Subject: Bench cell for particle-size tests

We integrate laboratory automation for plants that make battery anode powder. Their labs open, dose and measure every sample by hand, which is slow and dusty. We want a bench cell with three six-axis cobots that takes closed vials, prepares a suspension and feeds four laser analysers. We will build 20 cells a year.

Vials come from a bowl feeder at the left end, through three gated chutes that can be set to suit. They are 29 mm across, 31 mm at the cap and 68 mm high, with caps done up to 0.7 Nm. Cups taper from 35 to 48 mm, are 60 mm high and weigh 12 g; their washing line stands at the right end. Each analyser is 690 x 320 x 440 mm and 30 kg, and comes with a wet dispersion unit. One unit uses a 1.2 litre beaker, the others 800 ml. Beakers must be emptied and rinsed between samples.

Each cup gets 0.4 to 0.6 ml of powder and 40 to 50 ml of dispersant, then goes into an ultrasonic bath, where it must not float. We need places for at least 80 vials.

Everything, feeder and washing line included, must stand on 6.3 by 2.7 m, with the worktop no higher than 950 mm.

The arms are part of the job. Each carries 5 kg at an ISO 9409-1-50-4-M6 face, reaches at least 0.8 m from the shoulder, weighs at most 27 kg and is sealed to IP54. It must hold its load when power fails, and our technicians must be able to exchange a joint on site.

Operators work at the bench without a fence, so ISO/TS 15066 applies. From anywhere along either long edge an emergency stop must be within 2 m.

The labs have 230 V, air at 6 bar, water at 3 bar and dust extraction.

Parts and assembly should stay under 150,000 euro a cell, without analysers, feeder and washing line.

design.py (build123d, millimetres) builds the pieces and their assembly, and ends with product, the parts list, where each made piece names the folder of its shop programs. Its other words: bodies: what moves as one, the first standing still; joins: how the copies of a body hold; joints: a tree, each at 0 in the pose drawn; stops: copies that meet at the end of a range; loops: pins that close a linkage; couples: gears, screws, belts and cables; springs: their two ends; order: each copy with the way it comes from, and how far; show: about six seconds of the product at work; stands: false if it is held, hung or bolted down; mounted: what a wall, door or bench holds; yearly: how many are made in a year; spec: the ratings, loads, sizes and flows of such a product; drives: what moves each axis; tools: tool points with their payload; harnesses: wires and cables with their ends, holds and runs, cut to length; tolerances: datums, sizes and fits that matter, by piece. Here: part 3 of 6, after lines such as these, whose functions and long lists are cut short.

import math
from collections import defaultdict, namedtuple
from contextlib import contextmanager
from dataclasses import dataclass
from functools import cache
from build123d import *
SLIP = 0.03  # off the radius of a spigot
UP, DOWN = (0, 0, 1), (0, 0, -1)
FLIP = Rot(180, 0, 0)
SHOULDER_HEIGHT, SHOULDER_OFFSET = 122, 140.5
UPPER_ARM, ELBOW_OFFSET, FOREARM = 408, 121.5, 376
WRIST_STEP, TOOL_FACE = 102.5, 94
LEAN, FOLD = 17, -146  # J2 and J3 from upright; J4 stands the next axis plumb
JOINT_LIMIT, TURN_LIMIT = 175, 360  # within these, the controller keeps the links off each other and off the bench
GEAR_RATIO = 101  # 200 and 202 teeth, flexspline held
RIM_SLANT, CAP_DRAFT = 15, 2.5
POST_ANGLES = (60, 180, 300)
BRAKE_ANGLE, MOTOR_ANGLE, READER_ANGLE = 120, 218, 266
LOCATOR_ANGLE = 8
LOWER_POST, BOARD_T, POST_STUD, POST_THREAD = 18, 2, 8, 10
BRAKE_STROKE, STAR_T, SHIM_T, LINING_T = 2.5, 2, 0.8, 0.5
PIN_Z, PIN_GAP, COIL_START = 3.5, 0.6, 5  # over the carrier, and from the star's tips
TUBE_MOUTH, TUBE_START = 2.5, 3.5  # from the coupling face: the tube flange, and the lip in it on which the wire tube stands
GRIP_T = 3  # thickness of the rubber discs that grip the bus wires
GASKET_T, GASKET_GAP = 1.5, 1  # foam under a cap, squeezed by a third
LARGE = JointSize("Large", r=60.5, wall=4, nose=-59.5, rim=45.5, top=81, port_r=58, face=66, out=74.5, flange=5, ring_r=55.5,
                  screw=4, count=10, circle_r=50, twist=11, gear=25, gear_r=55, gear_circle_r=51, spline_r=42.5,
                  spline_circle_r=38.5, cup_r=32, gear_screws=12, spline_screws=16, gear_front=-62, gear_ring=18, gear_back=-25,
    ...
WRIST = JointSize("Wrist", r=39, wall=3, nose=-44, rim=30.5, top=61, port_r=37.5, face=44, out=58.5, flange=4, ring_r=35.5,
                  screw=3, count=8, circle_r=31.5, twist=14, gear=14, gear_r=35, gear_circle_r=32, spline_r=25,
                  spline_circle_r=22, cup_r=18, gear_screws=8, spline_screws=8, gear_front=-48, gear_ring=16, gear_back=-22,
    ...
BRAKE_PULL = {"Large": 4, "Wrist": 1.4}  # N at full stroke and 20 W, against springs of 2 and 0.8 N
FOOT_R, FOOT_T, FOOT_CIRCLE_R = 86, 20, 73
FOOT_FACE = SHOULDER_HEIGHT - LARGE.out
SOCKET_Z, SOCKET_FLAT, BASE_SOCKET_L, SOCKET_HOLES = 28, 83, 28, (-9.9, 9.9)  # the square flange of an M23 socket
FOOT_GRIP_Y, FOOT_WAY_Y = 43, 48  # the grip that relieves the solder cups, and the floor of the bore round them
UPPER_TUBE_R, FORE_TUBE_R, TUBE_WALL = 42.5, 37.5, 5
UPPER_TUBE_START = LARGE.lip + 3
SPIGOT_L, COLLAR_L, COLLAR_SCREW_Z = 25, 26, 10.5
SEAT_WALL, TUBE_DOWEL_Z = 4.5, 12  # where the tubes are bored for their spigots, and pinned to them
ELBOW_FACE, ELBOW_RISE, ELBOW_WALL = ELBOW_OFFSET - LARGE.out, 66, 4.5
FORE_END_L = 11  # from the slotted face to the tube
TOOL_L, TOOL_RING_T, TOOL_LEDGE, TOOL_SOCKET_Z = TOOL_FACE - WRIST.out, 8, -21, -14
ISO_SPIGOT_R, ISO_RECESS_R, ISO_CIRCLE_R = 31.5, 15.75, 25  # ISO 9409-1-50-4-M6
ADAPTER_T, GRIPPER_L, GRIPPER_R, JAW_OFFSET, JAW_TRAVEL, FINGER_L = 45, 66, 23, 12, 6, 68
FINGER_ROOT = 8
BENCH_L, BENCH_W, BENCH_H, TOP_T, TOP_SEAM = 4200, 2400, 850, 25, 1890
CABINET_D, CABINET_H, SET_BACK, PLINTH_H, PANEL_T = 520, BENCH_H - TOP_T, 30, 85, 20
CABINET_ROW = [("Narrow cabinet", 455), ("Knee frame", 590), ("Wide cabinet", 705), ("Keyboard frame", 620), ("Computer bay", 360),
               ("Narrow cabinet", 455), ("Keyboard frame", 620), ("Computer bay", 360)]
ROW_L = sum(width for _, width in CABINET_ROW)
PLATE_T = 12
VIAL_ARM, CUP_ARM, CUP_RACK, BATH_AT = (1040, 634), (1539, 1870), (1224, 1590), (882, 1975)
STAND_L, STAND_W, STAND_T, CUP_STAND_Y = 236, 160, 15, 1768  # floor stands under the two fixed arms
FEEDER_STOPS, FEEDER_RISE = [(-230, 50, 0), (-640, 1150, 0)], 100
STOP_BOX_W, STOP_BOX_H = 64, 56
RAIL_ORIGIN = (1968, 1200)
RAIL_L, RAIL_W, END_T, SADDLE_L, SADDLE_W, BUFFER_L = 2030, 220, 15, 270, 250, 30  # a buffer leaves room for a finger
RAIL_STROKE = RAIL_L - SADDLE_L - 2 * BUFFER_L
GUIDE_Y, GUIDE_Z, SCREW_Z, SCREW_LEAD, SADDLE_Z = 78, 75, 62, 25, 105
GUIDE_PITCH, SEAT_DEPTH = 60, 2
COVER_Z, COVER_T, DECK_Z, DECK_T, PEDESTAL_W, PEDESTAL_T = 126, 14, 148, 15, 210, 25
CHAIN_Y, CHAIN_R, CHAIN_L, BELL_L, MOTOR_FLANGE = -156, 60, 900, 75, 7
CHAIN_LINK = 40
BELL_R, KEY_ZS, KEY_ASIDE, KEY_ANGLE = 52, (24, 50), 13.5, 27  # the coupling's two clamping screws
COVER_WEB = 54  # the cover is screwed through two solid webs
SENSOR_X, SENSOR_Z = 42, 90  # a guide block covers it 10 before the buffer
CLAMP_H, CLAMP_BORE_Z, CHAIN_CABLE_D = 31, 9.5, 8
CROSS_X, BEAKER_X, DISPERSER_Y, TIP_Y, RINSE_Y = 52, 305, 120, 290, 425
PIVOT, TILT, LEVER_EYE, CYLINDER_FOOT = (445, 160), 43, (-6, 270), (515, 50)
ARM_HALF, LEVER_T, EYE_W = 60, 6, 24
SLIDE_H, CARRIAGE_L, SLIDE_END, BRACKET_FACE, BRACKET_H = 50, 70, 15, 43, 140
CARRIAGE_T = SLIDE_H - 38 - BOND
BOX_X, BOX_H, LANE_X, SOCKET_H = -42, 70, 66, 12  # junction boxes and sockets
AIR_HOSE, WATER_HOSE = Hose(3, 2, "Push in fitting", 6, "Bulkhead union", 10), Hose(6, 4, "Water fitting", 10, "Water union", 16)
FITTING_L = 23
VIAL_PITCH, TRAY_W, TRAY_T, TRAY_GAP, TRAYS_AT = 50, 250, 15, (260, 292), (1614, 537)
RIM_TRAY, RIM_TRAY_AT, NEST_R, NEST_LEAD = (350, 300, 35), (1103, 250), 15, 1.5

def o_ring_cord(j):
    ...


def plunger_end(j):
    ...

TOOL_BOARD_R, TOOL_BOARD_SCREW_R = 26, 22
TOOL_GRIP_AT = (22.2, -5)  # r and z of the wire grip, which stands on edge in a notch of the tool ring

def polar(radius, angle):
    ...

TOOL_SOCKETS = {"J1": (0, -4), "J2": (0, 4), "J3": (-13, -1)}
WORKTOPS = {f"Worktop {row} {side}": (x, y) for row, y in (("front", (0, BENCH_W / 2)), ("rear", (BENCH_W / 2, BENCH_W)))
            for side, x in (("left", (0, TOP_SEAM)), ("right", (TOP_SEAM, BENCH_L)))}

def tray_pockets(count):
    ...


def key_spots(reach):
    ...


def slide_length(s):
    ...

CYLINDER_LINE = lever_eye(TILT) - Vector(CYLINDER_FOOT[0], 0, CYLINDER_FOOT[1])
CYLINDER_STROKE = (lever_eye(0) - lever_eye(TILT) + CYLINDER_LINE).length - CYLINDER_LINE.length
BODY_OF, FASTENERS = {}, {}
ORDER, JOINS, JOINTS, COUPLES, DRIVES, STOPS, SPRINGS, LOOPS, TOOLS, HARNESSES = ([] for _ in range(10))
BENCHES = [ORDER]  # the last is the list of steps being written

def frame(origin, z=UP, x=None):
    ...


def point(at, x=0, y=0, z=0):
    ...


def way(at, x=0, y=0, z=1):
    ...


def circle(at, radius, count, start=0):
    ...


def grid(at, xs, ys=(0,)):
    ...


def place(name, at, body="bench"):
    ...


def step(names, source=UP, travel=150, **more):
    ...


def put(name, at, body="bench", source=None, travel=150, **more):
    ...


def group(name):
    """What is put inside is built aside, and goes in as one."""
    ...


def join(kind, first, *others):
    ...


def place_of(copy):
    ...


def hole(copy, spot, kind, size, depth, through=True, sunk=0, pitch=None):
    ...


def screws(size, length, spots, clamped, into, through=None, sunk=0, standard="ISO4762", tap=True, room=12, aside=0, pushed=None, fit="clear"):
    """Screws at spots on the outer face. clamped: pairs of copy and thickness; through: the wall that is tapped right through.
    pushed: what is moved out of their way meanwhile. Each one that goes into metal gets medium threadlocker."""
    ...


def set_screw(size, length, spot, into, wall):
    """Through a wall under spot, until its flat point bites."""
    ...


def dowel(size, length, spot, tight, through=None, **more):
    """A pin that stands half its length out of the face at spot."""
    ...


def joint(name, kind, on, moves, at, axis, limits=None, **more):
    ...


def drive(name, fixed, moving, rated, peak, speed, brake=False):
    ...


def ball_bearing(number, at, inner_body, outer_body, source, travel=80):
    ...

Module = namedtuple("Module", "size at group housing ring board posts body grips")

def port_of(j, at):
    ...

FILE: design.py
def port_screws(j, port, copy, through=None):
    """The coupling's screws stand loose in the port; after the twist a thin spanner tightens them from the side,
    and only then they get a wicking threadlocker."""
    screws(j.screw, 2 * j.screw + 4, circle(port * Pos(0, 0, j.flange), j.circle_r, j.count, 180 / j.count), [(None, j.flange)], copy,
           through, standard="ISO4017")


def locator(j, port, lip, ring):
    spot = port * Rot(0, 0, LOCATOR_ANGLE) * frame((j.port_r, 0, j.flange / 2), (1, 0, 0))
    screws(2 if j is WRIST else 2.5, 2 * j.screw, [spot], [(lip, j.port_r - j.ring_r + SLIP)], ring)


def twist_on(names, j, port, lip, ring, ring_arrives=False):
    sign = 1 if ring_arrives else -1
    step(names, way(port, z=sign), 14, turn={"at": point(port), "axis": way(port), "angle": -sign * j.twist})
    locator(j, port, lip, ring)


def lay_rotor(name, j, at, case):
    rotor, size, back, front = f"{name} rotor", j.name, way(at), way(at, z=-1)
    with group(rotor) as unit:
        shaft = put(f"{size} rotor shaft", at, rotor)
        magnets = put(f"{size} rotor", at, rotor)
        first = ball_bearing(j.bearing, at * Pos(0, 0, j.front_bearing), rotor, case, front)
        second = ball_bearing(j.bearing, at * Pos(0, 0, j.rear_bearing), rotor, case, back)
        join("glue", shaft, magnets)
        join("press", shaft, first[0], second[0], put(f"{size} tube bush", at, rotor))
    return unit, shaft, magnets, first[1]


def lay_brake(name, j, at, case, carrier):
    seat = at * Rot(0, 0, BRAKE_ANGLE) * Pos(j.star_r, 0, j.deck)
    line, body, end = seat * frame((0, 0, PIN_Z), (1, 0, 0)), f"{name} brake pin", plunger_end(j)
    coil, pin = place(f"{j.name} brake solenoid", seat, case), place(f"{j.name} brake pin", line, body)
    spring = place(f"{j.name} brake spring", line * Pos(0, 0, end - 6), case)
    step([coil, pin, spring], way(at))
    screws(2, 6, grid(seat * Pos(12, 0, 1.5), (0,), (-j.coil_w / 2 - 3, j.coil_w / 2 + 3)), [(coil, 1.5)], carrier, j.deck - j.rear if j is WRIST else None)
    joint(f"{name} brake", "slide", case, body, line, way(line, z=-1), (0, BRAKE_STROKE))
    STOPS.extend({"joint": f"{name} brake", "at": limit, "between": [pin, coil]} for limit in (0, BRAKE_STROKE))
    SPRINGS.append({"copy": spring, "from": [case, point(line, z=end)], "to": [body, point(line, z=end - 6)]})
    drive(f"{name} brake", coil, pin, BRAKE_PULL[j.name], BRAKE_PULL[j.name], 150)
    return coil


def lay_module(name, j, grip, at, mate, case, output, twist_port=True, looped=False):
    """One joint, built aside. at: the housing's place; mate: the port face that its output ring lies on.
    looped: its wires have their second grip in the next piece, not in the mouth of its tube."""
    size, rotor, back, front = j.name, f"{name} rotor", way(at), way(at, z=-1)
    turned, height, cord = mate * Pos(0, 0, j.out), j.gear_front + j.out, o_ring_cord(j)
    axis = next(k for k in JOINTS if k["name"] == name)
    sign = round(Vector(axis["axis"]).dot(Vector(back))) * (1 if axis["on"] == case else -1)
    rotor_unit, shaft, magnets, front_race = lay_rotor(name, j, at, case)
    with group(f"{name} output") as output_unit:
        ring = put(f"{size} output ring", mate, output)
        join("press", ring, put(f"{size} inner seal", turned, output))
    with group(f"{name} tube") as tube_unit:
        hub, tube = put(f"{size} tube flange", mate, output), put(f"{size} wire tube", mate, output)
        join("glue", hub, tube)
    with group(f"{name} star") as star_unit:
        star = put(f"{size} brake star", at * Pos(0, 0, j.star), f"{name} star")
        linings = [put(f"{size} brake lining", at * Pos(0, 0, j.star + z), f"{name} star", side, 10) for z, side in ((-LINING_T, front), (STAR_T, back))]
        join("glue", star, *linings)
    with group(name) as unit:
        housing = put(f"{size} housing", at, case)
        stator = put(f"{size} stator", at, case, front)
        join("glue", housing, stator)
        carrier = put(f"{size} carrier", at, case)
        spots = circle(at * Pos(0, 0, j.deck), j.post_r, 3, POST_ANGLES[0])
        for spot in spots:
            hole(carrier, spot, "clear", 3, j.deck - j.rear, sunk=j.post_sunk)
            hole(housing, spot * Pos(0, 0, j.rear - j.deck), "tap", 3, POST_STUD - 1, False)
        step([place(f"{size} board post", spot * Pos(0, 0, -j.post_sunk), case) for spot in spots], back, 60)
        join("glue", carrier, put("Lead bush", at * Pos(*polar(j.lead_r, MOTOR_ANGLE), j.deck), case))
        put(f"{size} bearing shim", at, case, front)
        step(rotor_unit, front)
        flange = put(f"{size} front flange", at, case, front)
        join("press", flange, front_race, put(f"{size} shaft seal", at, case, front))

        flexspline, spline = place(f"{size} flexspline", at, case), place(f"{size} circular spline", turned, output)
        generator = place(f"{size} wave generator", at, rotor)
        step([flexspline, spline, generator], front)
        join("press", shaft, generator)
        screws(j.screw, 5 * j.screw + 10, circle(at * Pos(0, 0, j.gear_back - j.gear_ring) * FLIP, j.gear_circle_r, j.gear_screws, 180 / j.gear_screws),
               [(flexspline, j.gear_ring), (flange, j.flange)], housing)
        put(f"{size} O ring", mate * Pos(0, 0, height - 0.4 * cord), output, front)
        step(output_unit, front)
        screws(j.screw, 4 * j.screw, circle(mate * FLIP, j.spline_circle_r, j.spline_screws), [(ring, height)], spline, sunk=j.screw + 0.5)
        step(tube_unit, front)
        screws(2, 5, circle(mate * Pos(0, 0, TUBE_MOUTH) * FLIP, j.tube_flange_r - 2.5, 4, 45), [(hub, 2)], ring)  # blind: the grease lies behind

        put(f"{size} brake shim", at * Pos(0, 0, j.clutch), rotor)
        step(star_unit, back)
        shim = put(f"{size} brake shim", at * Pos(0, 0, j.spring - SHIM_T), rotor)
        put(f"{size} disc spring", at, rotor)
        join("snap", shaft, put(f"{size} circlip", at, rotor))
        join("glue", shaft, put(f"{size} rotor encoder ring", at, rotor))
        seat = at * Rot(0, 0, READER_ANGLE) * Pos(j.star_r, 0, j.deck)
        reader = put("Encoder read head", seat, case)
        screws(2, 5, grid(seat * Pos(5.5, 0, 1.5), (0,), (-8, 8)), [(reader, 1.5)], carrier)
        coil = lay_brake(name, j, at, case, carrier)
        join("glue", tube, put(f"{size} output encoder ring", turned, output))
        join("glue", tube, put(f"{size} wire guard", turned * Pos(0, 0, j.tube_end), output, travel=20))
        board = put(f"{size} drive board", at * Pos(0, 0, j.board), case)
        posts = [place("Short post" if j is WRIST else "Long post", spot * Pos(0, 0, LOWER_POST + BOARD_T), case) for spot in spots]
        step(posts, back, 40)
        grips = [put(grip, at * Pos(0, 0, j.board), case, back, 10)]
        join("glue", board, grips[0])
        if looped:
            join("glue", hub, put(f"{size} wire guard", mate * Pos(0, 0, TUBE_MOUTH) * FLIP, output, travel=20))
        else:
            grips.append(put(grip, mate * Pos(0, 0, TUBE_MOUTH), output, front, 10))
            join("glue", tube, grips[1])
        # The band is stretched on; the ring is a light push fit, shut in between the band and the next port
        join("press", housing, put(f"{size} band", at, case, front), put(f"{size} cover ring", at, case, front))
        join("glue", housing, put(f"{size} cap gasket", at * Pos(0, 0, j.rim - GASKET_GAP / polar(1, RIM_SLANT)[0]) * Rot(0, -RIM_SLANT, 0), case, back))
        if twist_port:
            port_screws(j, port_of(j, at), housing)
    module_leads(name, j, at, board, stator, coil, reader)
    joint(rotor, "hinge", case, rotor, at, back)
    joint(f"{name} star", "hinge", rotor, f"{name} star", at, back, holds_by=[shim, linings[1]])
    COUPLES.append({"follows": rotor, "drive": name, "ratio": sign * GEAR_RATIO, "between": [generator, spline if axis["on"] == case else flexspline], "unit": True})
    drive(name, stator, magnets, *j.torque, j.speed, brake=True)
    return Module(j, at, unit, housing, ring, board, posts, case, grips)


def lay_tool_end(arm, at, port, body):
    with group(f"{arm} tool end") as unit:
        flange = put("Tool flange", at, body)
        board = put("Tool board", at * Pos(0, 0, TOOL_LEDGE), body)
        screws(2, 5, circle(at * Pos(0, 0, TOOL_LEDGE + 1.6), TOOL_BOARD_SCREW_R, 2), [(None, 1.6)], flange)
        socket = put("Tool socket", at * frame((0, WRIST.port_r, TOOL_SOCKET_Z), (0, 1, 0)), body)
        ring = put("Tool ring", port, body)
        screws(3, 12, circle(port, WRIST.circle_r, 8), [(ring, TOOL_RING_T)], flange, standard="ISO10642")
        port_screws(WRIST, port, ring, TOOL_RING_T)
        grip = put("Wrist wire grip", at * frame((TOOL_GRIP_AT[0], -GRIP_T / 2, TOOL_GRIP_AT[1]), (0, 1, 0), (-1, 0, 0)), body, way(at), 20)
        join("glue", ring, grip)
    return unit, flange, ring, board, socket, grip


def lay_gripper(name, at, body, mount, through, fingers="Vial finger"):
    """A two-finger gripper on the face at; its jaws part along x."""
    sides = [at * Rot(0, 0, angle) * Pos(JAW_OFFSET, 0, GRIPPER_L) for angle in (0, 180)]
    with group(f"{name} gripper") as unit:
        case = place("Gripper", at, body)
        jaws = [place("Gripper jaw", side, f"{name} jaw {k}") for k, side in enumerate(sides, 1)]
        step([case, *jaws])
        for side, jaw in zip(sides, jaws):
            finger = put(fingers, side * frame((0, 5, 0), (0, -1, 0), (1, 0, 0)), BODY_OF[jaw], way(side, 1, 0, 0), 30)
            screws(3, 16, [side * frame((5 + FINGER_ROOT, 0, z), (1, 0, 0)) for z in (5, 12)], [(finger, FINGER_ROOT)], jaw, 10)
            joint(BODY_OF[jaw], "slide", body, BODY_OF[jaw], side, way(side, -1, 0, 0), (0, JAW_TRAVEL))
            drive(BODY_OF[jaw], case, jaw, 50, 50, 40, brake=True)
    step(unit, way(at), 10)
    screws(3, 10, circle(at * Pos(0, 0, 4), 28, 4, 20), [(case, 4)], mount, through, room=GRIPPER_L + 20)
    return case

def pin_tube(tube, spigot, mouth, radius, **more):
    """A flush dowel through tube and spigot sets the link's two axes parallel while the glue cures."""
    spot = mouth * frame((radius, 0, TUBE_DOWEL_Z), (1, 0, 0))
    hole(tube, spot, "ream", 4, TUBE_WALL)
    dowel(4, 8, spot * Pos(0, 0, -4), spigot, TUBE_WALL, **more)


def lay_arm(arm, base, ground, table, table_t, fingers="Cup finger", stand=None):
    """A whole arm on the face base of the copy table; stand: what it is bolted to through the table."""
    shoulder, upper, fore, wrist1, wrist2, hand = (f"{arm} {b}" for b in ("shoulder", "upper arm", "forearm", "wrist 1", "wrist 2", "hand"))
    right, left = (1, 0, 0), (-1, 0, 0)
    at1 = base * Pos(0, 0, SHOULDER_HEIGHT)
    link2 = at1 * Pos(SHOULDER_OFFSET, 0, 0) * Rot(LEAN, 0, 0)
    link3 = link2 * Pos(-ELBOW_OFFSET, 0, UPPER_ARM) * Rot(FOLD, 0, 0)
    link4 = link3 * Pos(WRIST_STEP, 0, FOREARM) * Rot(-LEAN - FOLD, 0, 0)
    at2, at3 = link2 * frame((0, 0, 0), right, UP), link2 * frame((0, 0, UPPER_ARM), right, DOWN)
    at4 = link3 * frame((0, 0, FOREARM), left, DOWN)
    at5, at6 = link4 * frame((0, 0, 0), DOWN, left), link4 * frame((0, 0, WRIST_STEP), left, DOWN)
    tool = at6 * Pos(0, 0, -WRIST.out) * Rot(0, 0, 180)
    foot_port, tool_port = base * Pos(0, 0, FOOT_FACE) * Rot(0, 0, 180 / LARGE.count), tool * Rot(0, 0, 180 / WRIST.count)
    elbow_in, elbow_out = link3 * frame((ELBOW_FACE, 0, 0), right, DOWN), link3 * frame((0, 0, ELBOW_RISE), UP, left)
    chain = (ground, shoulder, upper, fore, wrist1, wrist2, hand)
    for k, (at, axis, angle) in enumerate(zip((at1, at2, at3, at4, at5, at6), (UP, right, right, right, UP, right), (0, LEAN, FOLD, -LEAN - FOLD, 0, 0))):
        limit = TURN_LIMIT if k in (0, 5) else JOINT_LIMIT
        joint(f"{arm} J{k + 1}", "hinge", chain[k], chain[k + 1], at, axis, (-limit - angle, limit - angle))

    m1 = lay_module(f"{arm} J1", LARGE, "Large wire grip", at1, foot_port, shoulder, ground, looped=True)
    m2 = lay_module(f"{arm} J2", LARGE, "Large wire grip", at2, port_of(LARGE, at1), upper, shoulder, False)
    m3 = lay_module(f"{arm} J3", LARGE, "Elbow wire grip", at3, elbow_in, upper, fore, False, looped=True)
    m4 = lay_module(f"{arm} J4", WRIST, "Wrist wire grip", at4, port_of(WRIST, at5), fore, wrist1)
    m5 = lay_module(f"{arm} J5", WRIST, "Wrist wire grip", at5, port_of(WRIST, at6), wrist1, wrist2)
    m6 = lay_module(f"{arm} J6", WRIST, "Wrist wire grip", at6, tool_port, wrist2, hand, looped=True)
    tool_end, flange, tool_ring, tool_board, tool_socket, tool_grip = lay_tool_end(arm, tool, tool_port, hand)

    def upper_flange(module):
        port = port_of(LARGE, module.at)
        copy = put("Upper arm flange", port, upper, travel=40)
        screws(4, 14, circle(port * Pos(0, 0, 8), LARGE.circle_r, LARGE.count, 180 / LARGE.count), [(copy, 8)], module.housing, sunk=1)
        locator(LARGE, port, module.housing, copy)
        return copy, put("Collar", port * Pos(0, 0, LARGE.flange), upper, travel=60)

    with group(f"{arm} elbow joint") as elbow_joint:
        step(m3.group)
        top_flange, top_collar = upper_flange(m3)
    with group(f"{arm} elbow") as elbow_unit:
        elbow = put("Elbow", link3, fore)
        port_screws(LARGE, elbow_in, elbow)
        port_screws(WRIST, elbow_out, elbow)
    with group(f"{arm} forearm tube") as tube_unit:
        fore_tube = put("Forearm tube", elbow_out * Pos(0, 0, FORE_END_L), fore)
        ends = []
        for port in (elbow_out, port_of(WRIST, at4)):
            ends.append(put("Forearm end", port, fore, way(port, z=-1)))
            join("press", ends[-1], put("Forearm band", port, fore, way(port, z=-1)))  # stretched on
        join("glue", fore_tube, *ends)
        for end, port in zip(ends, (elbow_out, port_of(WRIST, at4))):
            pin_tube(fore_tube, end, port * Pos(0, 0, FORE_END_L), FORE_TUBE_R)
        grip = put("Wire grip", link3 * Pos(0, 0, ELBOW_RISE + 1), fore, way(link3, z=-1))
        join("glue", ends[0], grip)
    with group(f"{arm} forearm and wrist") as lower_arm:
        step(elbow_unit)
        twist_on(tube_unit, WRIST, elbow_out, elbow, ends[0], True)
        twist_on(m4.group, WRIST, port_of(WRIST, at4), m4.housing, ends[1])
        twist_on(m5.group, WRIST, port_of(WRIST, at5), m5.housing, m4.ring)
        twist_on(m6.group, WRIST, port_of(WRIST, at6), m6.housing, m5.ring)
        twist_on(tool_end, WRIST, tool_port, tool_ring, m6.ring)

    with group(f"{arm} arm") as whole:
        foot = put("Foot", base, ground)
        port_screws(LARGE, foot_port, foot)
        twist_on(m1.group, LARGE, foot_port, foot, m1.ring, True)
        socket = put("Base socket", base * frame((0, SOCKET_FLAT, SOCKET_Z), (0, 1, 0), right), ground)
        screws(2.5, 8, grid(base * frame((0, SOCKET_FLAT + 4, SOCKET_Z), (0, 1, 0), right), SOCKET_HOLES, SOCKET_HOLES), [(socket, 4)], foot)
        foot_grip = put("Large wire grip", base * frame((0, FOOT_GRIP_Y, SOCKET_Z), (0, 1, 0), left), ground, way(base, 0, -1, 0), 10)
        join("glue", foot, foot_grip)
        twist_on(m2.group, LARGE, port_of(LARGE, at1), m1.housing, m2.ring, True)
        low_flange, low_collar = upper_flange(m2)
        upper_tube = put("Upper arm tube", link2 * Pos(0, 0, UPPER_TUBE_START), upper)
        join("glue", upper_tube, low_flange, top_flange)
        step(elbow_joint, way(link2), 60)
        for end, collar, at in ((low_flange, low_collar, at2), (top_flange, top_collar, at3)):
            mouth = port_of(LARGE, at) * Pos(0, 0, UPPER_TUBE_START - LARGE.face)
            pin_tube(upper_tube, end, mouth, UPPER_TUBE_R, aside={collar: [COLLAR_L * v for v in way(mouth)]})
            for spot in circle(port_of(LARGE, at) * Pos(0, 0, LARGE.flange + COLLAR_SCREW_Z), 58.5, 2, 90):
                set_screw(4, 12, spot * frame((0, 0, 0), right), collar, 58.5 - UPPER_TUBE_R)
        twist_on(lower_arm, LARGE, elbow_in, elbow, m3.ring)
        modules = (m1, m2, m3, m4, m5, m6)
        last_screw = BENCHES[-1][-1]["put"][0]
        for m in modules:
            cap = put(f"{m.size.name} cap", m.at, m.body, travel=60)
            screws(3, 8, circle(m.at * Pos(0, 0, m.size.boss + 2), m.size.post_r, 3, POST_ANGLES[0]), [(cap, 2)], m.posts[0], tap=False)

    round_pin, diamond_pin = circle(base, FOOT_CIRCLE_R, 2)
    dowel(6, 12, round_pin, table, table_t)
    hole(table, diamond_pin, "ream", 6, table_t)
    join("press", table, put("Diamond pin", diamond_pin, BODY_OF[table], travel=12))
    for spot in (round_pin, diamond_pin):
        hole(foot, spot * Pos(0, 0, FOOT_T), "ream", 6, FOOT_T)
    step(whole, UP, 300)
    spots = circle(base * Pos(0, 0, FOOT_T), FOOT_CIRCLE_R, 4, 45)
    if stand:
        screws(8, 55, spots, [(foot, FOOT_T), (table, table_t)], stand, STAND_T, sunk=1, aside=80)
    else:
        screws(8, 30 if table_t <= FOOT_T else 40, spots, [(foot, FOOT_T)], table, table_t, sunk=1, aside=80)

    face = tool * Pos(0, 0, -TOOL_L) * Rot(0, 180, 0)
    dowel(6, 10, face * Pos(0, ISO_CIRCLE_R, 0), flange)
    adapter = put("Gripper adapter", face, hand, travel=30)
    hole(adapter, face * Pos(0, ISO_CIRCLE_R, ADAPTER_T), "ream", 6, ADAPTER_T)
    screws(6, 10, circle(face * Pos(0, 0, ADAPTER_T), ISO_CIRCLE_R, 4, 45), [(adapter, ADAPTER_T)], flange, sunk=ADAPTER_T - 4)
    gripper = lay_gripper(arm, face * Pos(0, 0, ADAPTER_T), hand, adapter, None, fingers)
    TOOLS.append({"on": flange, "at": point(face), "payload_kg": 5})
    arm_wiring(arm, base, modules, link3, (foot_grip, grip, tool_grip), tool, socket, tool_board, tool_socket, gripper, last_screw)
    return {"on": socket, "by": "M23 6", "at": point(base, 0, SOCKET_FLAT + BASE_SOCKET_L, SOCKET_Z), "out": way(base, 0, 1, 0)}


# ---------------------------------------------------------------- wiring of an arm
# Supply: 48 V from the arm's control box, 4 A on average and 21 A at peak. On an emergency stop (category 1) the motors slow the arm,
# the box cuts the supply after 0.5 s, and the brakes drop in; if the supply fails, they catch the rotors at any speed.
# The box's electronic breaker passes 5 A without end and 21 A for 2 s, which the thinnest wire of the bus (AWG22) bears.
# Power and CAN run from the foot's socket to the six drive boards in turn, and on to the tool board, which gives the gripper 24 V at 0.8 A.
# Each drive board feeds its own motor (J5) and brake (J6), and reads its two encoders (J7). It pulls the brake in with 20 W
# for 0.1 s, and then chops the current down to 0.5 W.
FREE_LENGTH = {"large motor": 55, "large brake": 38, "large encoders": 60, "wrist motor": 65, "wrist brake": 36, "wrist encoders": 50,
               "large power": 28, "wrist power": 19, "large CAN": 38, "wrist CAN": 34,
               "foot twist": 290, "shoulder twist": 124, "forearm twist": 228, "wrist 1 twist": 96, "wrist 2 twist": 96, "tool twist": 166,
               "foot power": 28, "shoulder power": 85, "upper arm power": 440, "forearm power": 330,
               "wrist 1 power": 65, "wrist 2 power": 65, "tool power": 52,
               "foot CAN": 28, "shoulder CAN": 100, "upper arm CAN": 475, "forearm CAN": 352,
               "wrist 1 CAN": 85, "wrist 2 CAN": 85, "tool CAN": 48, "tool port": 28, "gripper": 135, "arm cable": 165,
               "mains lead": 145, "cord": 150, "stop cable": 86, "servo cable": 170, "sensor cable": 110,
               "belt cable": 88, "vial stop cable": 220, "cup stop cable": 210, "cap sensor cable": 245, "jaw air out": 255, "jaw air in": 255,
               "slide cable": 108, "vial slide loop": 885, "mast cable": 610, "picker cable": 470, "opener cable": 615, "chuck cable": 585,
               "cross cable": 205, "sampler slide loop": 565, "tall mast cable": 630, "thief cable": 620,
               "transfer slide loop": 450, "riser cable": 355, "claw cable": 490, "shuttle cable": 225, "tapper air out": 535, "tapper air in": 535,
               "long slide loop": 570, "cross slide loop": 405, "lift cable": 275, "tipper cable": 360, "air out": 155, "air in": 175,
               "rinsing hose": 360, "suction hose": 92, "dosing hose": 175, "dosing cable": 85,
               "analyser cable": 86, "front pump cable": 165, "rear pump cable": 110,
               "front return": 380, "front feed": 295, "rear return": 1490, "rear feed": 1405}


def harness(name, kind, first, second, points, after=None, cover=None, **conductors):
    """One run between two ends. Like runs share their cut length."""
    via = ["a", FREE_LENGTH.get(kind, 0), *points, "b"]
    HARNESSES.append({"name": f"{name} {kind}", "ends": {"a": first, "b": second}, "runs": [{"via": via, "cover": cover} if cover else via],
                      **({"after": after} if after else {}), **conductors})


def wires(nets, size, colours, amps):
    return [[net, f"a.{k}", f"b.{k}", f"{size} {colour}", amps] for k, (net, colour) in enumerate(zip(nets.split(), colours.split()), 1)]


def lead(copy, at, pitch, by="lead"):
    return {"on": copy, "by": by, "at": point(at), "out": way(at), "row": way(at, 0, 1, 0), "pitch": pitch}


def module_leads(name, j, at, board, stator, coil, reader):
    top, edge, large, size = j.board + BOARD_T, j.board_r - 1.5, j is LARGE, j.name.lower()
    motor, brake, encoder = (at * Rot(0, 0, angle) for angle in (MOTOR_ANGLE, BRAKE_ANGLE, READER_ANGLE))
    over = lambda side: [point(side, edge, 0, top), point(side, edge - 5, 0, top + 15)]
    plug = lambda ref: {"board": board, "ref": ref, "keyed": "each lead reaches only its own socket"}
    harness(name, f"{size} motor", lead(stator, motor * Pos(j.lead_r, 0, j.stack[1] + j.flange), 2.05 if large else 1.3),
            {**plug("J5"), "fitted_in_place": True},
            [point(motor, j.lead_r, 0, j.deck), *over(motor)[:2 - large]], board,
            wires=wires("U V W", "AWG16 PTFE" if large else "AWG24 PTFE", "yellow green blue", 11 if large else 2.7))
    harness(name, f"{size} brake", lead(coil, brake * Pos(j.star_r + COIL_START + j.coil_l - 1, 0, j.deck + PIN_Z + j.coil_w / 2), 1.5), plug("J6"), over(brake), board,
            wires=wires("+48V BRAKE", "AWG28 PTFE", "red black", 0.42))
    harness(name, f"{size} encoders", lead(reader, encoder * frame((j.star_r + 9, 0, j.deck + 5), (1, 0, 0), DOWN), 0.9), plug("J7"), over(encoder), board,
            wires=wires("+3V3 GND CLOCK ROTOR OUTPUT", "AWG30 PTFE", "red black white green yellow", 0.05))


def bus_wires(gauge, amps):
    """The power pair and the CAN pair, as the nets, size, colours and current of each."""
    return {"power": ("+48V GND", f"AWG{gauge} silicone", "red black", amps),
            "CAN": ("CANH CANL", "AWG26 silicone" if gauge < 20 else "AWG30 silicone", "white blue", 0.05)}


def by_shaft(m):
    """The ends on a board of the two pairs that come through the shaft, each with its way to the grip."""
    j, top = m.size, m.size.board + BOARD_T
    bare = {"by": "screw"} if j is WRIST else {}  # a wrist has no room for ferrules here; the terminal's leaves guard the strands
    return {"power": ({"board": m.board, "ref": "J2", "out": way(m.at, 1, 0, 0), **bare}, [point(m.at, -j.tube_r, 0, top + 7)]),
            "CAN": ({"board": m.board, "ref": "J4", "fitted_in_place": j is WRIST}, [point(m.at, 1, j.tube_r + 4, top + 16)])}


def by_port(m, after):
    """The ends of the two pairs that come through the port, each with its way there."""
    j, top = m.size, m.size.board + BOARD_T
    channel = lambda side: [*(point(m.at, j.room_r - j.flange, 2.5 * side, z) for z in (top - 6, 10)), point(m.at, j.face - 3, 1.5 * side, 0)]
    return {"power": ({"board": m.board, "ref": "J1", "after": after}, [point(m.at, j.board_r - 7, -3, top + 3), *channel(-1)]),
            "CAN": ({"board": m.board, "ref": "J3", "after": after}, [point(m.at, j.board_r - 10, 6, top + 16), *channel(1)])}


def joint_harness(arm, name, m, grip, loop, far, pairs, after=None):
    """The bus across one joint: from its board through two grips, by the points of loop, to the far ends."""
    holds = {key: {"by": copy, "at": point(place_of(copy), z=GRIP_T / 2), "along": way(place_of(copy)), "after": copy}
             for key, copy in (("board", m.grips[0]), ("beyond", grip))}
    mouth = [point(m.at, z=5 - m.size.out)] if loop else []
    ends, conductors, runs = {}, [], [{"via": ["board", FREE_LENGTH[f"{name} twist"], *mouth, *loop, "beyond"], "cover": "twisted"}]
    for kind, pair in pairs.items():
        (ends[f"{kind} a"], out), (ends[f"{kind} b"], back) = by_shaft(m)[kind], far[kind]
        for via in ([f"{kind} a", FREE_LENGTH[f"{m.size.name.lower()} {kind}"], *out, "board"], ["beyond", FREE_LENGTH[f"{name} {kind}"], *back[::-1], f"{kind} b"]):
            runs.append({"via": via, "cover": "twisted"} if kind == "CAN" else via)
        conductors += [[net, f"{kind} {first}", f"{kind} {second}", *rest] for net, first, second, *rest in wires(*pair)]
    HARNESSES.append({"name": f"{arm} {name} bus", "after": after or m.grips[-1], "ends": ends, "holds": holds, "runs": runs, "wires": conductors})


def arm_wiring(arm, base, modules, link3, grips, tool, socket, tool_board, tool_socket, gripper, after):
    (m1, m2, m3, m4, m5, m6), (foot_grip, elbow_grip, tool_grip) = modules, grips
    # A loop in the foot and one in the tool end take the whole turns of J1 and J6
    coil = [point(base, *spot) for spot in ((-8, -4, 32), (-22, -20, 22), (4, -34, 20), (28, -14, 24), (16, 14, 28))]
    spiral = [point(tool, *polar(radius, angle), TOOL_GRIP_AT[1]) for radius, angle in ((9, 170), (15, 235), (18, 295))]
    inlet = {kind: (lead(socket, base * frame((0, SOCKET_FLAT - 12, SOCKET_Z + z), FRONT, UP), 4, "solder"), []) for kind, z in (("power", -4), ("CAN", 4))}
    outlet = {kind: ({"board": tool_board, "ref": ref}, [point(tool, 0, TOOL_SOCKETS[ref][1] + 9, -3), point(tool, 12, 19, -6)])
              for kind, ref in (("power", "J1"), ("CAN", "J2"))}
    joint_harness(arm, "foot", m1, foot_grip, coil, inlet, bus_wires(18, 5))
    joint_harness(arm, "shoulder", m2, m2.grips[1], [], by_port(m1, after), bus_wires(18, 4))
    for kind, pair in bus_wires(18, 3).items():
        (first, out), (second, back) = by_port(m2, after)[kind], by_port(m3, after)[kind]
        harness(arm, f"upper arm {kind}", first, second, out + back[::-1], after, "twisted" if kind == "CAN" else None, wires=wires(*pair))
    joint_harness(arm, "forearm", m3, elbow_grip, [point(link3, 20, 0, 4)], by_port(m4, after), bus_wires(20, 2), elbow_grip)
    joint_harness(arm, "wrist 1", m4, m4.grips[1], [], by_port(m5, after), bus_wires(22, 1.5))
    joint_harness(arm, "wrist 2", m5, m5.grips[1], [], by_port(m6, after), bus_wires(22, 1))
    joint_harness(arm, "tool", m6, tool_grip, spiral, outlet, bus_wires(22, 0.5))
    harness(arm, "tool port", {"board": tool_board, "ref": "J3"}, lead(tool_socket, tool * frame((0, 27.5, TOOL_SOCKET_Z), (0, -1, 0), UP), 0.8, "solder"),
            [point(tool, -8, 13, TOOL_SOCKET_Z)], tool_socket,
            wires=wires("GND +24V", "AWG28 PTFE", "white grey", 0.8)
            + wires("- - IO1 IO2 IO3 IO4 AI1 AI2", "AWG32 PTFE", "- - brown green yellow red blue pink", 0.1)[2:])
    body = tool * Pos(0, 0, -TOOL_L - ADAPTER_T - 40)
    harness(arm, "gripper", {"on": tool_socket, "by": "M8 8", "at": point(tool, 0, 47, TOOL_SOCKET_Z), "out": way(tool, 0, 1, 0), "exit": way(tool, z=-1)},
            lead(gripper, body * frame((0, GRIPPER_R, 0), (0, 1, 0), UP), 1), [point(body, 0, 55, 12)],
            cables=[{"kind": "4x0.14 flex cable", "d": 3.5, "from": "a", "to": "b", "amps": 0.7}])


# ---------------------------------------------------------------- layout of the cell
TOP = Pos(0, 0, BENCH_H)
ALONG, BACK = (1, 0, 0), (0, 1, 0)
LEFT, FRONT = (-1, 0, 0), (0, -1, 0)


def worktop(at):
    x, y, _ = at.position
    return next(f"{name}-1" for name, (xs, ys) in WORKTOPS.items() if xs[0] <= x < xs[1] and ys[0] <= y < ys[1])


def screw_down(copy, thickness, spots, **more):
    for spot in spots:
        screws(6, 25, [spot], [(copy, thickness)], worktop(spot), **more)


def bolt_down(copy, thickness, spots, steel, through=None, fit="clear"):
    """Right through the worktop, into the steel under it."""
    for spot in spots:
        screws(8, 50, [spot], [(copy, thickness), (worktop(spot), TOP_T)], steel, through, fit=fit)


# Supply: the control cabinet under the bench is left out. It holds the arms' three boxes, a fused 48 V rail for the servos, which have
# their drives built in (rail 5.6 A, each slide 2.2 A over two cores), a fused 24 V rail for belts (1.5 A), grippers, tippers, thief and
# dosing pump (1 A), instruments and sensors, the canister of dispersant, and the valves for air (6 bar) and rinsing water (3 bar).
# Both channels of its stop relay run through all stop buttons in series; it cuts every drive. Only the bath and the computers have mains,
# each wired fast to a fused unit with its own earth. Each other unit is reached through a sealed socket in the worktop, M17 for a servo
# and M12 for 24 V alone. The M17 socket of a carriage gives both rails, each on its own cores of the loop, and the junction box parts them:
# 48 V and CAN to the lift's servo, 24 V and CAN to the tool.
def cores(*rows):
    """rows: net, colour and amps, pin by pin."""
    return [[net, str(pin), str(pin), colour, amps] for pin, (net, colour, amps) in enumerate(rows, 1)]


CAN_PAIR = [("CANH", "green", 0.05), ("CANL", "yellow", 0.05)]
SERVO_PAIRS = [("+48V", "red", 1.1), ("GND", "blue", 1.1), ("+48V", "pink", 1.1), ("GND", "grey", 1.1)]
TOOL_PAIR = [("+24V", "brown", 1), ("0V", "white", 1)]
SERVO_CABLE = {"kind": "8x0.14 screened robot cable", "d": 5.4, "cores": cores(*CAN_PAIR, *SERVO_PAIRS)}  # four twisted pairs
LOOP_CABLE = {**SERVO_CABLE, "cores": cores(*CAN_PAIR, *SERVO_PAIRS, *TOOL_PAIR)}
UNIT_CABLE = {"kind": "8x0.14 flex cable", "d": 5.1, "amps": 1.1}
TOOL_CABLE = {"kind": "4x0.14 flex cable", "d": 3.9, "cores": cores(*CAN_PAIR, *TOOL_PAIR)}  # two twisted pairs
SENSOR_CABLE = {**TOOL_CABLE, "cores": cores(("+24V", "brown", 0.1), ("SIGNAL", "green", 0.05), ("0V", "white", 0.1))}
STOP_CABLE = {**TOOL_CABLE, "cores": cores(("S11", "brown", 0.05), ("S12", "white", 0.05), ("S21", "green", 0.05), ("S22", "yellow", 0.05))}
# Two power cores, and CAN on a screened twisted pair of 120 ohm
HYBRID_CABLE = {"kind": "4x0.25 screened chain cable", "d": CHAIN_CABLE_D,
                "cores": [["+48V", "1", "1", "red 1.5 mm2", 5.6], ["GND", "2", "2", "black 1.5 mm2", 5.6],
                          ["CANH", "4", "4", "white", 0.05], ["CANL", "5", "5", "blue", 0.05]]}


def cable_run(name, kind, first, second, points, cable):
    harness(name, kind, first, second, points, second["on"], cables=[{**cable, "from": "a", "to": "b"}])


def feed_through(name, spot, plate, size, thickness=PLATE_T, pitch=None):
    """A socket or union screwed into a thick plate, or else into the worktop, at the x and y of spot."""
    x, y, _ = spot.position
    at, thick = TOP * Pos(x, y, thickness * bool(plate)), plate and thickness == PLATE_T
    hole(worktop(at), TOP * Pos(x, y), "clear" if thick else "tap", size, TOP_T)
    if plate:
        hole(plate, at, "tap" if thick else "clear", size, thickness, pitch=pitch)
    return put(name, at, travel=70 if pitch else 25), at


def socket_end(copy, at, toward=None, size=12):
    return {"on": copy, "by": f"M{size} 8", "at": point(at, z=SOCKET_H), "out": UP, **({"exit": toward} if toward else {})}


def bench_socket(spot, plate, toward=None, size=12, thickness=PLATE_T):
    return socket_end(*feed_through(f"M{size} socket", spot, plate, 16, thickness), toward, size)


def servo_socket(spot, plate, toward=None):
    return bench_socket(spot, plate, toward, 17)


def arm_supply(arm, inlet):
    cable_run(arm, "arm cable", inlet, servo_socket(Pos(inlet["at"]) * Pos(0, 230), None, FRONT), [], HYBRID_CABLE)


def spigot(copy, at):
    return {"on": copy, "by": "fitting", "at": point(at), "out": way(at)}


def hose(name, kind, first, second, points, d=AIR_HOSE.d, bore=AIR_HOSE.bore, colour="black"):
    harness(name, kind, first, second, points, second["on"], cables=[{"kind": f"PU hose {d}x{bore} {colour}", "d": d, "from": "a", "to": "b"}])


def water_hose(name, kind, first, second, points):
    hose(name, kind, first, second, points, WATER_HOSE.d, WATER_HOSE.bore, "grey")


def fitting_on(unit, at, line=AIR_HOSE):
    hole(unit, at, "tap", line.fitting_thread, 7, False, pitch=1)
    return spigot(put(line.fitting, at, BODY_OF[unit], travel=10), at * Pos(0, 0, FITTING_L))


def bench_fitting(spot, plate, line=AIR_HOSE):
    copy, at = feed_through(line.union, spot, plate, line.union_thread, pitch=1)
    return spigot(copy, at * Pos(0, 0, FITTING_L))


def air_lines(name, kind, cylinder, port, spot, plate, points):
    """Twin hose between two fittings on a cylinder and two unions in the plate; each pair stands 18 apart along its y."""
    for line, y in (("out", -9), ("in", 9)):
        shift = Vector(way(port, 0, 1, 0)) * y
        hose(name, f"{kind} {line}", fitting_on(cylinder, port * Pos(0, y)), bench_fitting(spot * Pos(0, y), plate), [list(Vector(p) + shift) for p in points])


def slide_cable(name, kind, slide, plate, lane=LANE_X, behind=110):
    """From the servo of a fixed slide to a socket behind it."""
    spot = slide.outlet * Pos(0, 0, behind)
    aside = (spot.position - slide.face.position).dot(Vector(way(slide.face, 1, 0, 0)))
    spot = Pos(Vector(way(slide.face, 1, 0, 0)) * (math.copysign(lane, aside) - aside)) * spot
    cable_run(name, kind, lead(slide.servo, slide.outlet, 1), servo_socket(spot, plate, way(slide.outlet, z=-1)), [], SERVO_CABLE)


def lay_junction_box(name, seat, bracket, slide, plate, lane=LANE_X, rise=0, past=0, room=40):
    """The box on a moving bracket, fed by a cable that rolls in a U beside the slide. Gives its leads at the top and at the side."""
    at = seat * Pos(BOX_X, 0, rise)
    box = put("Junction box", at, BODY_OF[bracket], way(seat, -1, 0, 0), 20)
    screws(4, 35, [at * frame((-12, y, 6), LEFT) for y in (-6, 6)], [(box, 24)], bracket, room=room)
    near = -round(Vector(way(slide.face, 0, 1, 0)).dot(Vector(way(seat, 0, 1, 0))))
    middle = near * (slide.stand - slide.kind.stroke / 2 - past)
    bend = near * (slide.stand / 2 + 20)
    points = [point(seat, BOX_X, bend + near * 20, rise + 58), point(seat, (BOX_X - lane) / 2, bend + near * 68, rise / 2 + 10),
              point(seat, -lane, bend + near * 20, -38)]
    cable_run(name, f"{slide.kind.name.lower()} loop", lead(box, at * frame((0, near * 20, 60), (0, near, 0)), 1),
              servo_socket(seat * Pos(-lane, middle), plate, way(seat, 0, near, 0)), points, LOOP_CABLE)
    return lead(box, at * Pos(0, 0, BOX_H), 1), lead(box, at * frame((0, -near * 20, 60), (0, -near, 0)), 1)


def lay_stop_button(x, y, angle, feeder=None):
    seat = TOP * Pos(x, y, FEEDER_RISE if feeder else 0) * Rot(0, 0, angle)
    button, outlet, spot = place("Stop button", seat), seat * frame((0, STOP_BOX_W / 2, 35), BACK), seat * Pos(0, STOP_BOX_W / 2 + 90)
    step([button, place("Stop mushroom", seat * Pos(0, 0, STOP_BOX_H))])
    screws(4, 14, grid(seat * Pos(0, 0, 4), (-38.5, 38.5)), [(button, 4)], feeder or worktop(seat), room=60)
    if feeder:
        hole(feeder, spot, "tap", 16, TOP_T, False)
        socket = socket_end(put("M12 socket", spot, travel=25), spot, way(outlet, z=-1))
    else:
        socket = bench_socket(spot, None, way(outlet, z=-1))
    cable_run(button, "stop cable", lead(button, outlet, 1), socket, [], STOP_CABLE)


def lay_bench():
    middle = Pos(BENCH_L / 2, BENCH_W / 2, 0)
    units = [(put("Service frame", middle), None)]
    stands = [put("Arm stand", Pos(x, y), travel=900) for x, y in (VIAL_ARM, (CUP_ARM[0], CUP_STAND_Y))]
    for turn_ in (0, 180):
        at = middle * Rot(0, 0, turn_) * Pos(-ROW_L / 2, SET_BACK - BENCH_W / 2, 0)
        for name, width in CABINET_ROW:
            unit = put(name, at, travel=900)
            units.append((unit, worktop(at * Pos(width / 2, 100, 0))))
            if not turn_ and name == "Computer bay":
                wall, floor = at * Pos(150, CABINET_D - 2 * PANEL_T, 700), at * Pos(150, 20, PLINTH_H + PANEL_T)
                outlet = put("Mains outlet", wall)
                screws(4, 50, grid(wall * frame((0, -PANEL_T, 40), FRONT, ALONG), (-30, 30)), [(outlet, 2 * PANEL_T)], unit)
                computer = put("Computer", floor, source=FRONT, travel=500)
                join("rests", unit, computer)
                harness(computer, "mains lead", lead(computer, floor * Pos(0, 410, 470), 1), lead(outlet, wall * FLIP, 1), [], computer,
                        cables=[{"kind": "3x0.75 flex cable", "d": 6, "from": "a", "to": "b", "amps": 1.5}])
            if not turn_ and name == "Keyboard frame":
                shelf = at * Pos(0, 85, CABINET_H - 70)
                join("rests", unit, *(put(n, shelf * Pos(x, 0, 0), source=FRONT, travel=200) for n, x in (("Keyboard", 240), ("Mouse", 520))))
            at *= Pos(width, 0, 0)
    slabs = [put(name, TOP) for name in WORKTOPS]
    join("glue", units[0][0], *slabs)  # bedded in silicone
    for unit, slab in units[1:]:
        join("glue", unit, slab)
    put("Washer cabinet", Pos(BENCH_L + 170, 100, 0), source=ALONG)
    return stands


def lay_trays():
    for x, y in ((-1, -1), (1, -1), (-1, 1), (1, 1)):
        at = TOP * Pos(*TRAYS_AT) * Pos(x * TRAY_GAP[0] / 2, y * TRAY_GAP[1] / 2)
        tray = put("Vial tray", at)
        for spot in grid(at * Pos(0, 0, TRAY_T), (-VIAL_PITCH, VIAL_PITCH)):
            screws(6, 20, [spot], [(tray, TRAY_T)], worktop(spot), sunk=7)
        lay_vials(tray, [at * Pos(0, 0, TRAY_T - 10) * Pos(f.center()) for f in tray_pockets(4).faces()])
    at = TOP * Pos(*RIM_TRAY_AT)
    pins = [at * Pos(x, y) for x, y in ((-125, -135), (125, 135))]  # they find the tray's place again after a change
    for spot in pins:
        dowel(6, 12, spot, worktop(spot), TOP_T)
    tray = put("Rimmed tray", at)
    for spot in pins:
        hole(tray, spot * FLIP, "clear", 6, 8, False)
    join("rests", worktop(at), tray)
    lay_vials(tray, [at * Pos(0, 0, 4) * Pos(f.center()) for f in tray_pockets(5).faces()])


def lay_vials(support, spots, name="Vial"):
    vials = [place(name, spot, BODY_OF[support]) for spot in spots]
    step(vials, UP, 70)
    join("rests", support, *vials)
    return vials[0]

def lay_rail():
    at = TOP * Pos(*RAIL_ORIGIN)
    lengthwise = lambda x, y=0, z=0: at * frame((x, y, z), ALONG, BACK)
    middle, far, car, screw_body = END_T + RAIL_L - BUFFER_L - SADDLE_L / 2, RAIL_L + 2 * END_T, "rail carriage", "rail screw"
    carriage = at * Pos(middle, 0, 0)
    bed = put("Rail bed", lengthwise(END_T), source=UP)
    bolt_down(bed, 10, grid(at * Pos(0, 0, 10), range(130, RAIL_L, 300), (-42, 42)), "Service frame-1", fit="coarse")
    blocks = []
    for y in (-GUIDE_Y, GUIDE_Y):
        guide = put("Guide", lengthwise(END_T, y, GUIDE_Z), source=UP)
        screws(5, 20, grid(at * Pos(END_T, y, GUIDE_Z + 17.5), range(25, RAIL_L, GUIDE_PITCH)), [(guide, 17.5)], bed, 12, sunk=8)
        pair = [(put("Guide block", lengthwise(middle + x, y, GUIDE_Z), car, travel=350), carriage * Pos(x, y, SADDLE_Z + DECK_T)) for x in (-95, 95)]
        blocks += pair
    with group("ball screw") as unit:
        spindle, nut = place("Ball screw", lengthwise(END_T, 0, SCREW_Z), screw_body), place("Ball nut", lengthwise(middle, 0, SCREW_Z), car)
        step([spindle, nut])
        bracket = put("Nut bracket", lengthwise(middle, 0, SCREW_Z), car, travel=250)
        screws(5, 25, circle(lengthwise(middle - 12, 0, SCREW_Z) * FLIP, 26, 4, 45), [(nut, 12)], bracket)
        join("press", spindle, ball_bearing("6202", lengthwise(END_T - 11, 0, SCREW_Z), screw_body, "bench", LEFT)[0])
    step(unit)
    saddle = put("Saddle", carriage * Pos(0, 0, SADDLE_Z), car)
    for copy, spot in blocks:
        screws(5, 16, grid(spot, (-18, 18), (-16, 16)), [(saddle, DECK_T)], copy, sunk=4.5)
    screws(6, 20, grid(carriage * Pos(12.5, 0, SADDLE_Z + DECK_T), (0,), (-27, 27)), [(saddle, DECK_T)], bracket, sunk=6.5)

    ends = []
    for name, face, stop in (("Rail idle end", lengthwise(0), -RAIL_STROKE), ("Rail motor end", at * frame((far, 0, 0), LEFT, FRONT), 0)):
        with group(name.lower()) as unit:
            plate, seat = put(name, face), face * Pos(30, SADDLE_Z + 8, END_T)
            hole(plate, seat, "tap", 6, END_T)
            STOPS.append({"joint": "rail", "at": stop, "between": [saddle, put("Buffer", seat)]})
        step(unit, way(face, z=-1))
        wall = Pos(Vector(way(face)) * (END_T + SENSOR_X)) * frame(face.position + (0, RAIL_W / 2, SENSOR_Z), BACK)
        hole(bed, wall, "tap", 8, 5, pitch=1)
        sensor = put("Limit sensor", wall, travel=30)
        cable_run(name, "sensor cable", lead(sensor, wall * Pos(0, 0, 25), 1), bench_socket(wall * Pos(0, 0, 120), None, FRONT), [], SENSOR_CABLE)
        screws(5, 25, grid(face * FLIP, (-30, 30), (-5,)) + grid(face * FLIP, (-95, 95), (-7, 6 - GUIDE_Z)), [(plate, END_T)], bed, sunk=5.5)
        ends.append(plate)
    axis = lengthwise(far, 0, SCREW_Z)
    pair = [ball_bearing("7202", axis * Pos(0, 0, z), screw_body, "bench", ALONG) for z in (-11, 0)]  # back to back; the nut preloads them
    join("press", spindle, *(inner for inner, _ in pair))
    join("press", ends[1], pair[0][1])
    put("Lock nut", axis * Pos(0, 0, 11), screw_body)
    put("Rail bearing shim", axis)
    bell, coupling = put("Motor bell", axis), put("Coupling", axis, screw_body)
    for spot in key_spots(BELL_R):
        hole(bell, axis * spot, "clear", 8, 38)
    screws(6, 80, circle(axis * Pos(0, 0, BELL_L), 43, 4), [(bell, BELL_L)], ends[1], END_T, sunk=6.5)
    motor, shaft = place("Rail servo", axis * Pos(0, 0, BELL_L)), place("Rail servo shaft", axis * Pos(0, 0, BELL_L), screw_body)
    step([motor, shaft], ALONG, 60)
    screws(5, 16, circle(axis * Pos(0, 0, BELL_L + MOTOR_FLANGE), 45, 4, 45), [(motor, MOTOR_FLANGE)], bell, room=160)
    join("clamp", coupling, spindle, shaft)
    outlet = axis * frame((-40, 0, BELL_L + 40), LEFT)
    cable_run("Rail", "servo cable", lead(motor, outlet, 1), servo_socket(outlet * Pos(0, 0, 170), None, BACK), [], HYBRID_CABLE)

    cover = put("Rail cover", lengthwise(0, 0, COVER_Z), source=UP)
    for plate, x in zip(ends, (END_T / 2, far - END_T / 2)):
        strip = put("Cover strip", at * Pos(x, 0, COVER_Z + COVER_T))
        screws(5, 25, grid(at * Pos(x, 0, COVER_Z + COVER_T + 2), (0,), (-COVER_WEB, COVER_WEB)), [(strip, 2), (cover, COVER_T)], plate)
    cheek_y, cheek_h = SADDLE_W / 2 - 6, DECK_Z - SADDLE_Z - DECK_T
    cheeks = [put("Carriage cheek", carriage * Pos(0, y, SADDLE_Z + DECK_T), car) for y in (-cheek_y, cheek_y)]
    deck = put("Carriage deck", carriage * Pos(0, 0, DECK_Z), car)
    level = carriage * Pos(0, 0, DECK_Z + DECK_T)
    for cheek, y in zip(cheeks, (-cheek_y, cheek_y)):
        screws(6, 50, grid(level, (-120, -60, 120), (y,)), [(deck, DECK_T), (cheek, cheek_h)], saddle, DECK_T, sunk=6.5)
    pedestal = put("Pedestal", level, car)
    screws(8, 30, grid(level * Pos(0, 0, PEDESTAL_T), (-85, 85), (-85, 85)), [(pedestal, PEDESTAL_T)], deck, DECK_T, sunk=8.5)
    tray = put("Chain tray", lengthwise(0, CHAIN_Y), source=FRONT)
    for x, angle in ((80, 0), (far - 70, 180)):
        bend = at * Pos(x, CHAIN_Y, CHAIN_R + 17) * Rot(0, 0, angle)
        chain = put("Energy chain", bend, travel=200)
        for spot in grid(bend * Pos(CHAIN_L - CHAIN_LINK, 0, -CHAIN_R - 9), (0,), (-14, 14)):
            screws(6, 20, [spot], [(chain, 5), (tray, 3)], worktop(spot))
    driver = put("Chain driver", level * Pos(55, -145, 0), car)
    screws(5, 16, grid(level * Pos(55, -116, 5), (-20, 20)), [(driver, 5)], deck, DECK_T)

    joint("rail", "slide", "bench", car, carriage, ALONG, (-RAIL_STROKE, 0))
    joint(screw_body, "hinge", "bench", screw_body, axis, ALONG)
    COUPLES.append({"follows": screw_body, "drive": "rail", "ratio": -360 / SCREW_LEAD, "between": [spindle, nut], "unit": True})
    drive("rail", motor, shaft, 540, 1600, 350, brake=True)  # 840 rpm, under the screw's critical speed
    base = level * Pos(0, 0, PEDESTAL_T)
    inlet = lay_arm("Rail", base, car, pedestal, PEDESTAL_T)

    upper, lower = level * Pos(37, CHAIN_Y, -CLAMP_H), at * Pos(far - 78 - CHAIN_L, CHAIN_Y, 3)
    clamps = {"moving": (put("Chain end", upper, car, FRONT, 40), upper), "fixed": (put("Chain end", lower), lower)}
    screws(4, 35, grid(upper * FLIP, (0,), (-10, 10)), [(clamps["moving"][0], CLAMP_H)], driver, 5)
    screws(4, 45, grid(lower * Pos(0, 0, CLAMP_H), (0,), (-10, 10)), [(clamps["fixed"][0], CLAMP_H), (tray, 3)], worktop(lower))
    radius = (upper.position.Z - lower.position.Z) / 2
    HARNESSES.append({
        "name": "Rail arm supply",
        "ends": {"a": {**inlet, "exit": LEFT}, "b": bench_socket(at * Pos(880, CHAIN_Y), tray, ALONG, 17, 3)},
        "holds": {key: {"by": copy, "at": point(spot, z=CLAMP_BORE_Z), "along": ALONG} for key, (copy, spot) in clamps.items()},
        "runs": [["a", 440, point(base, -105, 40, 25), point(base, -85, -90, 20), point(upper, -45, 8, 25), "moving"],
                 {"via": ["moving", 1168, point(bend, z=radius), point(bend, -radius), point(bend, z=-radius), "fixed"], "chain": True},
                 ["fixed", 202, "b"]],
        "cables": [{**HYBRID_CABLE, "from": "a", "to": "b"}]})


Laid = namedtuple("Laid", "kind stand carriage face servo outlet")


def lay_slide(name, s, at, body, stand, support, mounts, through=None, side=1, **more):
    """A slide whose carriage stands that far from its near end. support: one copy, or one for each of the mounts."""
    length, first = slide_length(s), SLIDE_END + CARRIAGE_L / 2
    head = at * Pos(side * 29 * (s.drive == "folded"), length, 0)
    servo = {"folded": frame((side * 29, 0, 24), FRONT, (0, 0, -side)), "angled": frame((side * 28, 32, 20), (side, 0, 0), (0, 0, -side)),
             "straight": frame((0, 40, 22), BACK, LEFT)}[s.drive]
    case, carriage = place(s.name, at, body), place(f"{s.name} carriage", at * Pos(0, first + stand, 0), name)
    motor = place(f"{s.name} servo", head * servo, body)
    step([case, carriage, place(f"{s.name} head", head, body), motor], way(at), 60)
    for y, under in zip(mounts, support if isinstance(support, tuple) else [support] * len(mounts)):
        covered = abs(first + stand - y) < CARRIAGE_L / 2 + 4
        screws(4, 14, grid(at * Pos(0, y, 6), (-27.5, 27.5)), [(case, 6)], under, through, room=60,
               pushed=covered and {carriage: [CARRIAGE_L * v for v in way(at, 0, 1, 0)]})
    joint(name, "slide", body, name, at * Pos(0, first + stand, 30), way(at, 0, 1, 0), (-stand, s.stroke - stand), **more)
    STOPS.extend({"joint": name, "at": end, "between": [carriage, case]} for end in (-stand, s.stroke - stand))
    drive(name, case, carriage, 170, 500, 300, brake=True)
    outlet = {"folded": frame((side * 29, -92, 24), FRONT), "angled": frame((side * 55, 32, -1), DOWN), "straight": frame((0, 60, 1), DOWN)}[s.drive]
    return Laid(s, stand, carriage, at * Pos(0, first + stand, SLIDE_H), motor, head * outlet)


def on_carriage(copy, thickness, slide, sunk=0):
    spots = grid(slide.face * Pos(0, 0, thickness), (-14, 14), (-20, 20))
    screws(4, thickness + (6 if sunk else 8), spots, [(copy, thickness)], slide.carriage, CARRIAGE_T, sunk=sunk)


def lay_disperser(name, at, plate):
    """at: on the worktop, at the plate's left edge and in the unit's middle plane."""
    pivot = at * Pos(PIVOT[0], 0, PIVOT[1])
    tilted, head_body = pivot * Rot(0, TILT, 0), f"{name} head"
    base, head = place("Disperser", pivot), place("Disperser head", tilted, head_body)
    step([base, head, place("Disperser hood", tilted, head_body), place("Stirrer", tilted * Pos(BEAKER_X - PIVOT[0], 0, 96), head_body),
          place("Disperser dish", at * Pos(BEAKER_X, 0, PLATE_T + 30))], ALONG, 400)
    for side in (1, -1):
        seat = at * Pos(385, 0, PLATE_T) * Rot(0, 0, 90 - 90 * side) * Pos(0, 85, 0)
        clamp = put("Holding block", seat, source=way(seat, 0, 1, 0), travel=30)
        screws(5, 35, grid(seat * Pos(0, 0, 25), (-38, 38)), [(clamp, 25)], plate, PLATE_T)
        screws(5, 30, [seat * frame((0, 10, 14), BACK)], [(clamp, 20)], base)
    plates = {}
    for piece, y, out in (("Tilt lever", ARM_HALF, 1), ("Tilt cheek", -ARM_HALF - LEVER_T, -1)):
        plates[piece] = put(piece, tilted * Pos(0, y, 0), head_body, (0, out, 0), 40)
        screws(5, 16, [tilted * frame((x, out * (ARM_HALF + LEVER_T), 82), (0, out, 0)) for x in (-65, -35)], [(plates[piece], LEVER_T)], head)
    flank = at * Pos(CYLINDER_FOOT[0], ARM_HALF + LEVER_T, CYLINDER_FOOT[1])
    foot = put("Cylinder foot", at * Pos(CYLINDER_FOOT[0], ARM_HALF + LEVER_T - 20, PLATE_T), source=ALONG, travel=100)
    from_below(plate, foot, grid(at * Pos(CYLINDER_FOOT[0], ARM_HALF + LEVER_T - 20, 0), (0,), (-11, 11)))
    line = flank * Pos(0, EYE_W / 2 + 0.1, 0) * Rot(0, math.degrees(math.atan2(CYLINDER_LINE.X, CYLINDER_LINE.Z)), 0)
    barrel, ram = place("Tilt cylinder", line, f"{name} barrel"), place("Tilt rod", line, f"{name} rod")
    step([barrel, ram], BACK, 40)
    for copy, spot, depth in ((foot, flank, 8), (plates["Tilt lever"], flank * Pos(CYLINDER_LINE), LEVER_T)):
        hole(copy, spot * frame((0, 0, 0), BACK), "tap", 6, depth, depth == LEVER_T)
        put("Pivot screw", spot * frame((0, 0, 0), BACK), BODY_OF[copy], travel=40)
    joint(f"{name} barrel", "hinge", "bench", f"{name} barrel", line, BACK)
    joint(f"{name} rod", "slide", f"{name} barrel", f"{name} rod", line * Pos(0, 0, 135), way(line), (0, CYLINDER_STROKE))
    joint(head_body, "hinge", "bench", head_body, pivot, BACK)
    LOOPS.append({"between": [f"{name} rod", head_body], "at": point(line, z=CYLINDER_LINE.length), "axis": BACK})
    STOPS.extend({"joint": f"{name} rod", "at": end, "between": [ram, barrel]} for end in (0, CYLINDER_STROKE))
    drive(f"{name} rod", barrel, ram, 150, 150, 60, brake=True)  # without air, its check valves hold the head
    return base, barrel, line * frame((14, 0, 43), ALONG, BACK)


def from_below(plate, copy, spots, size=6):
    screws(size, 25, [spot * FLIP for spot in spots], [(plate, PLATE_T)], copy, standard="ISO10642")
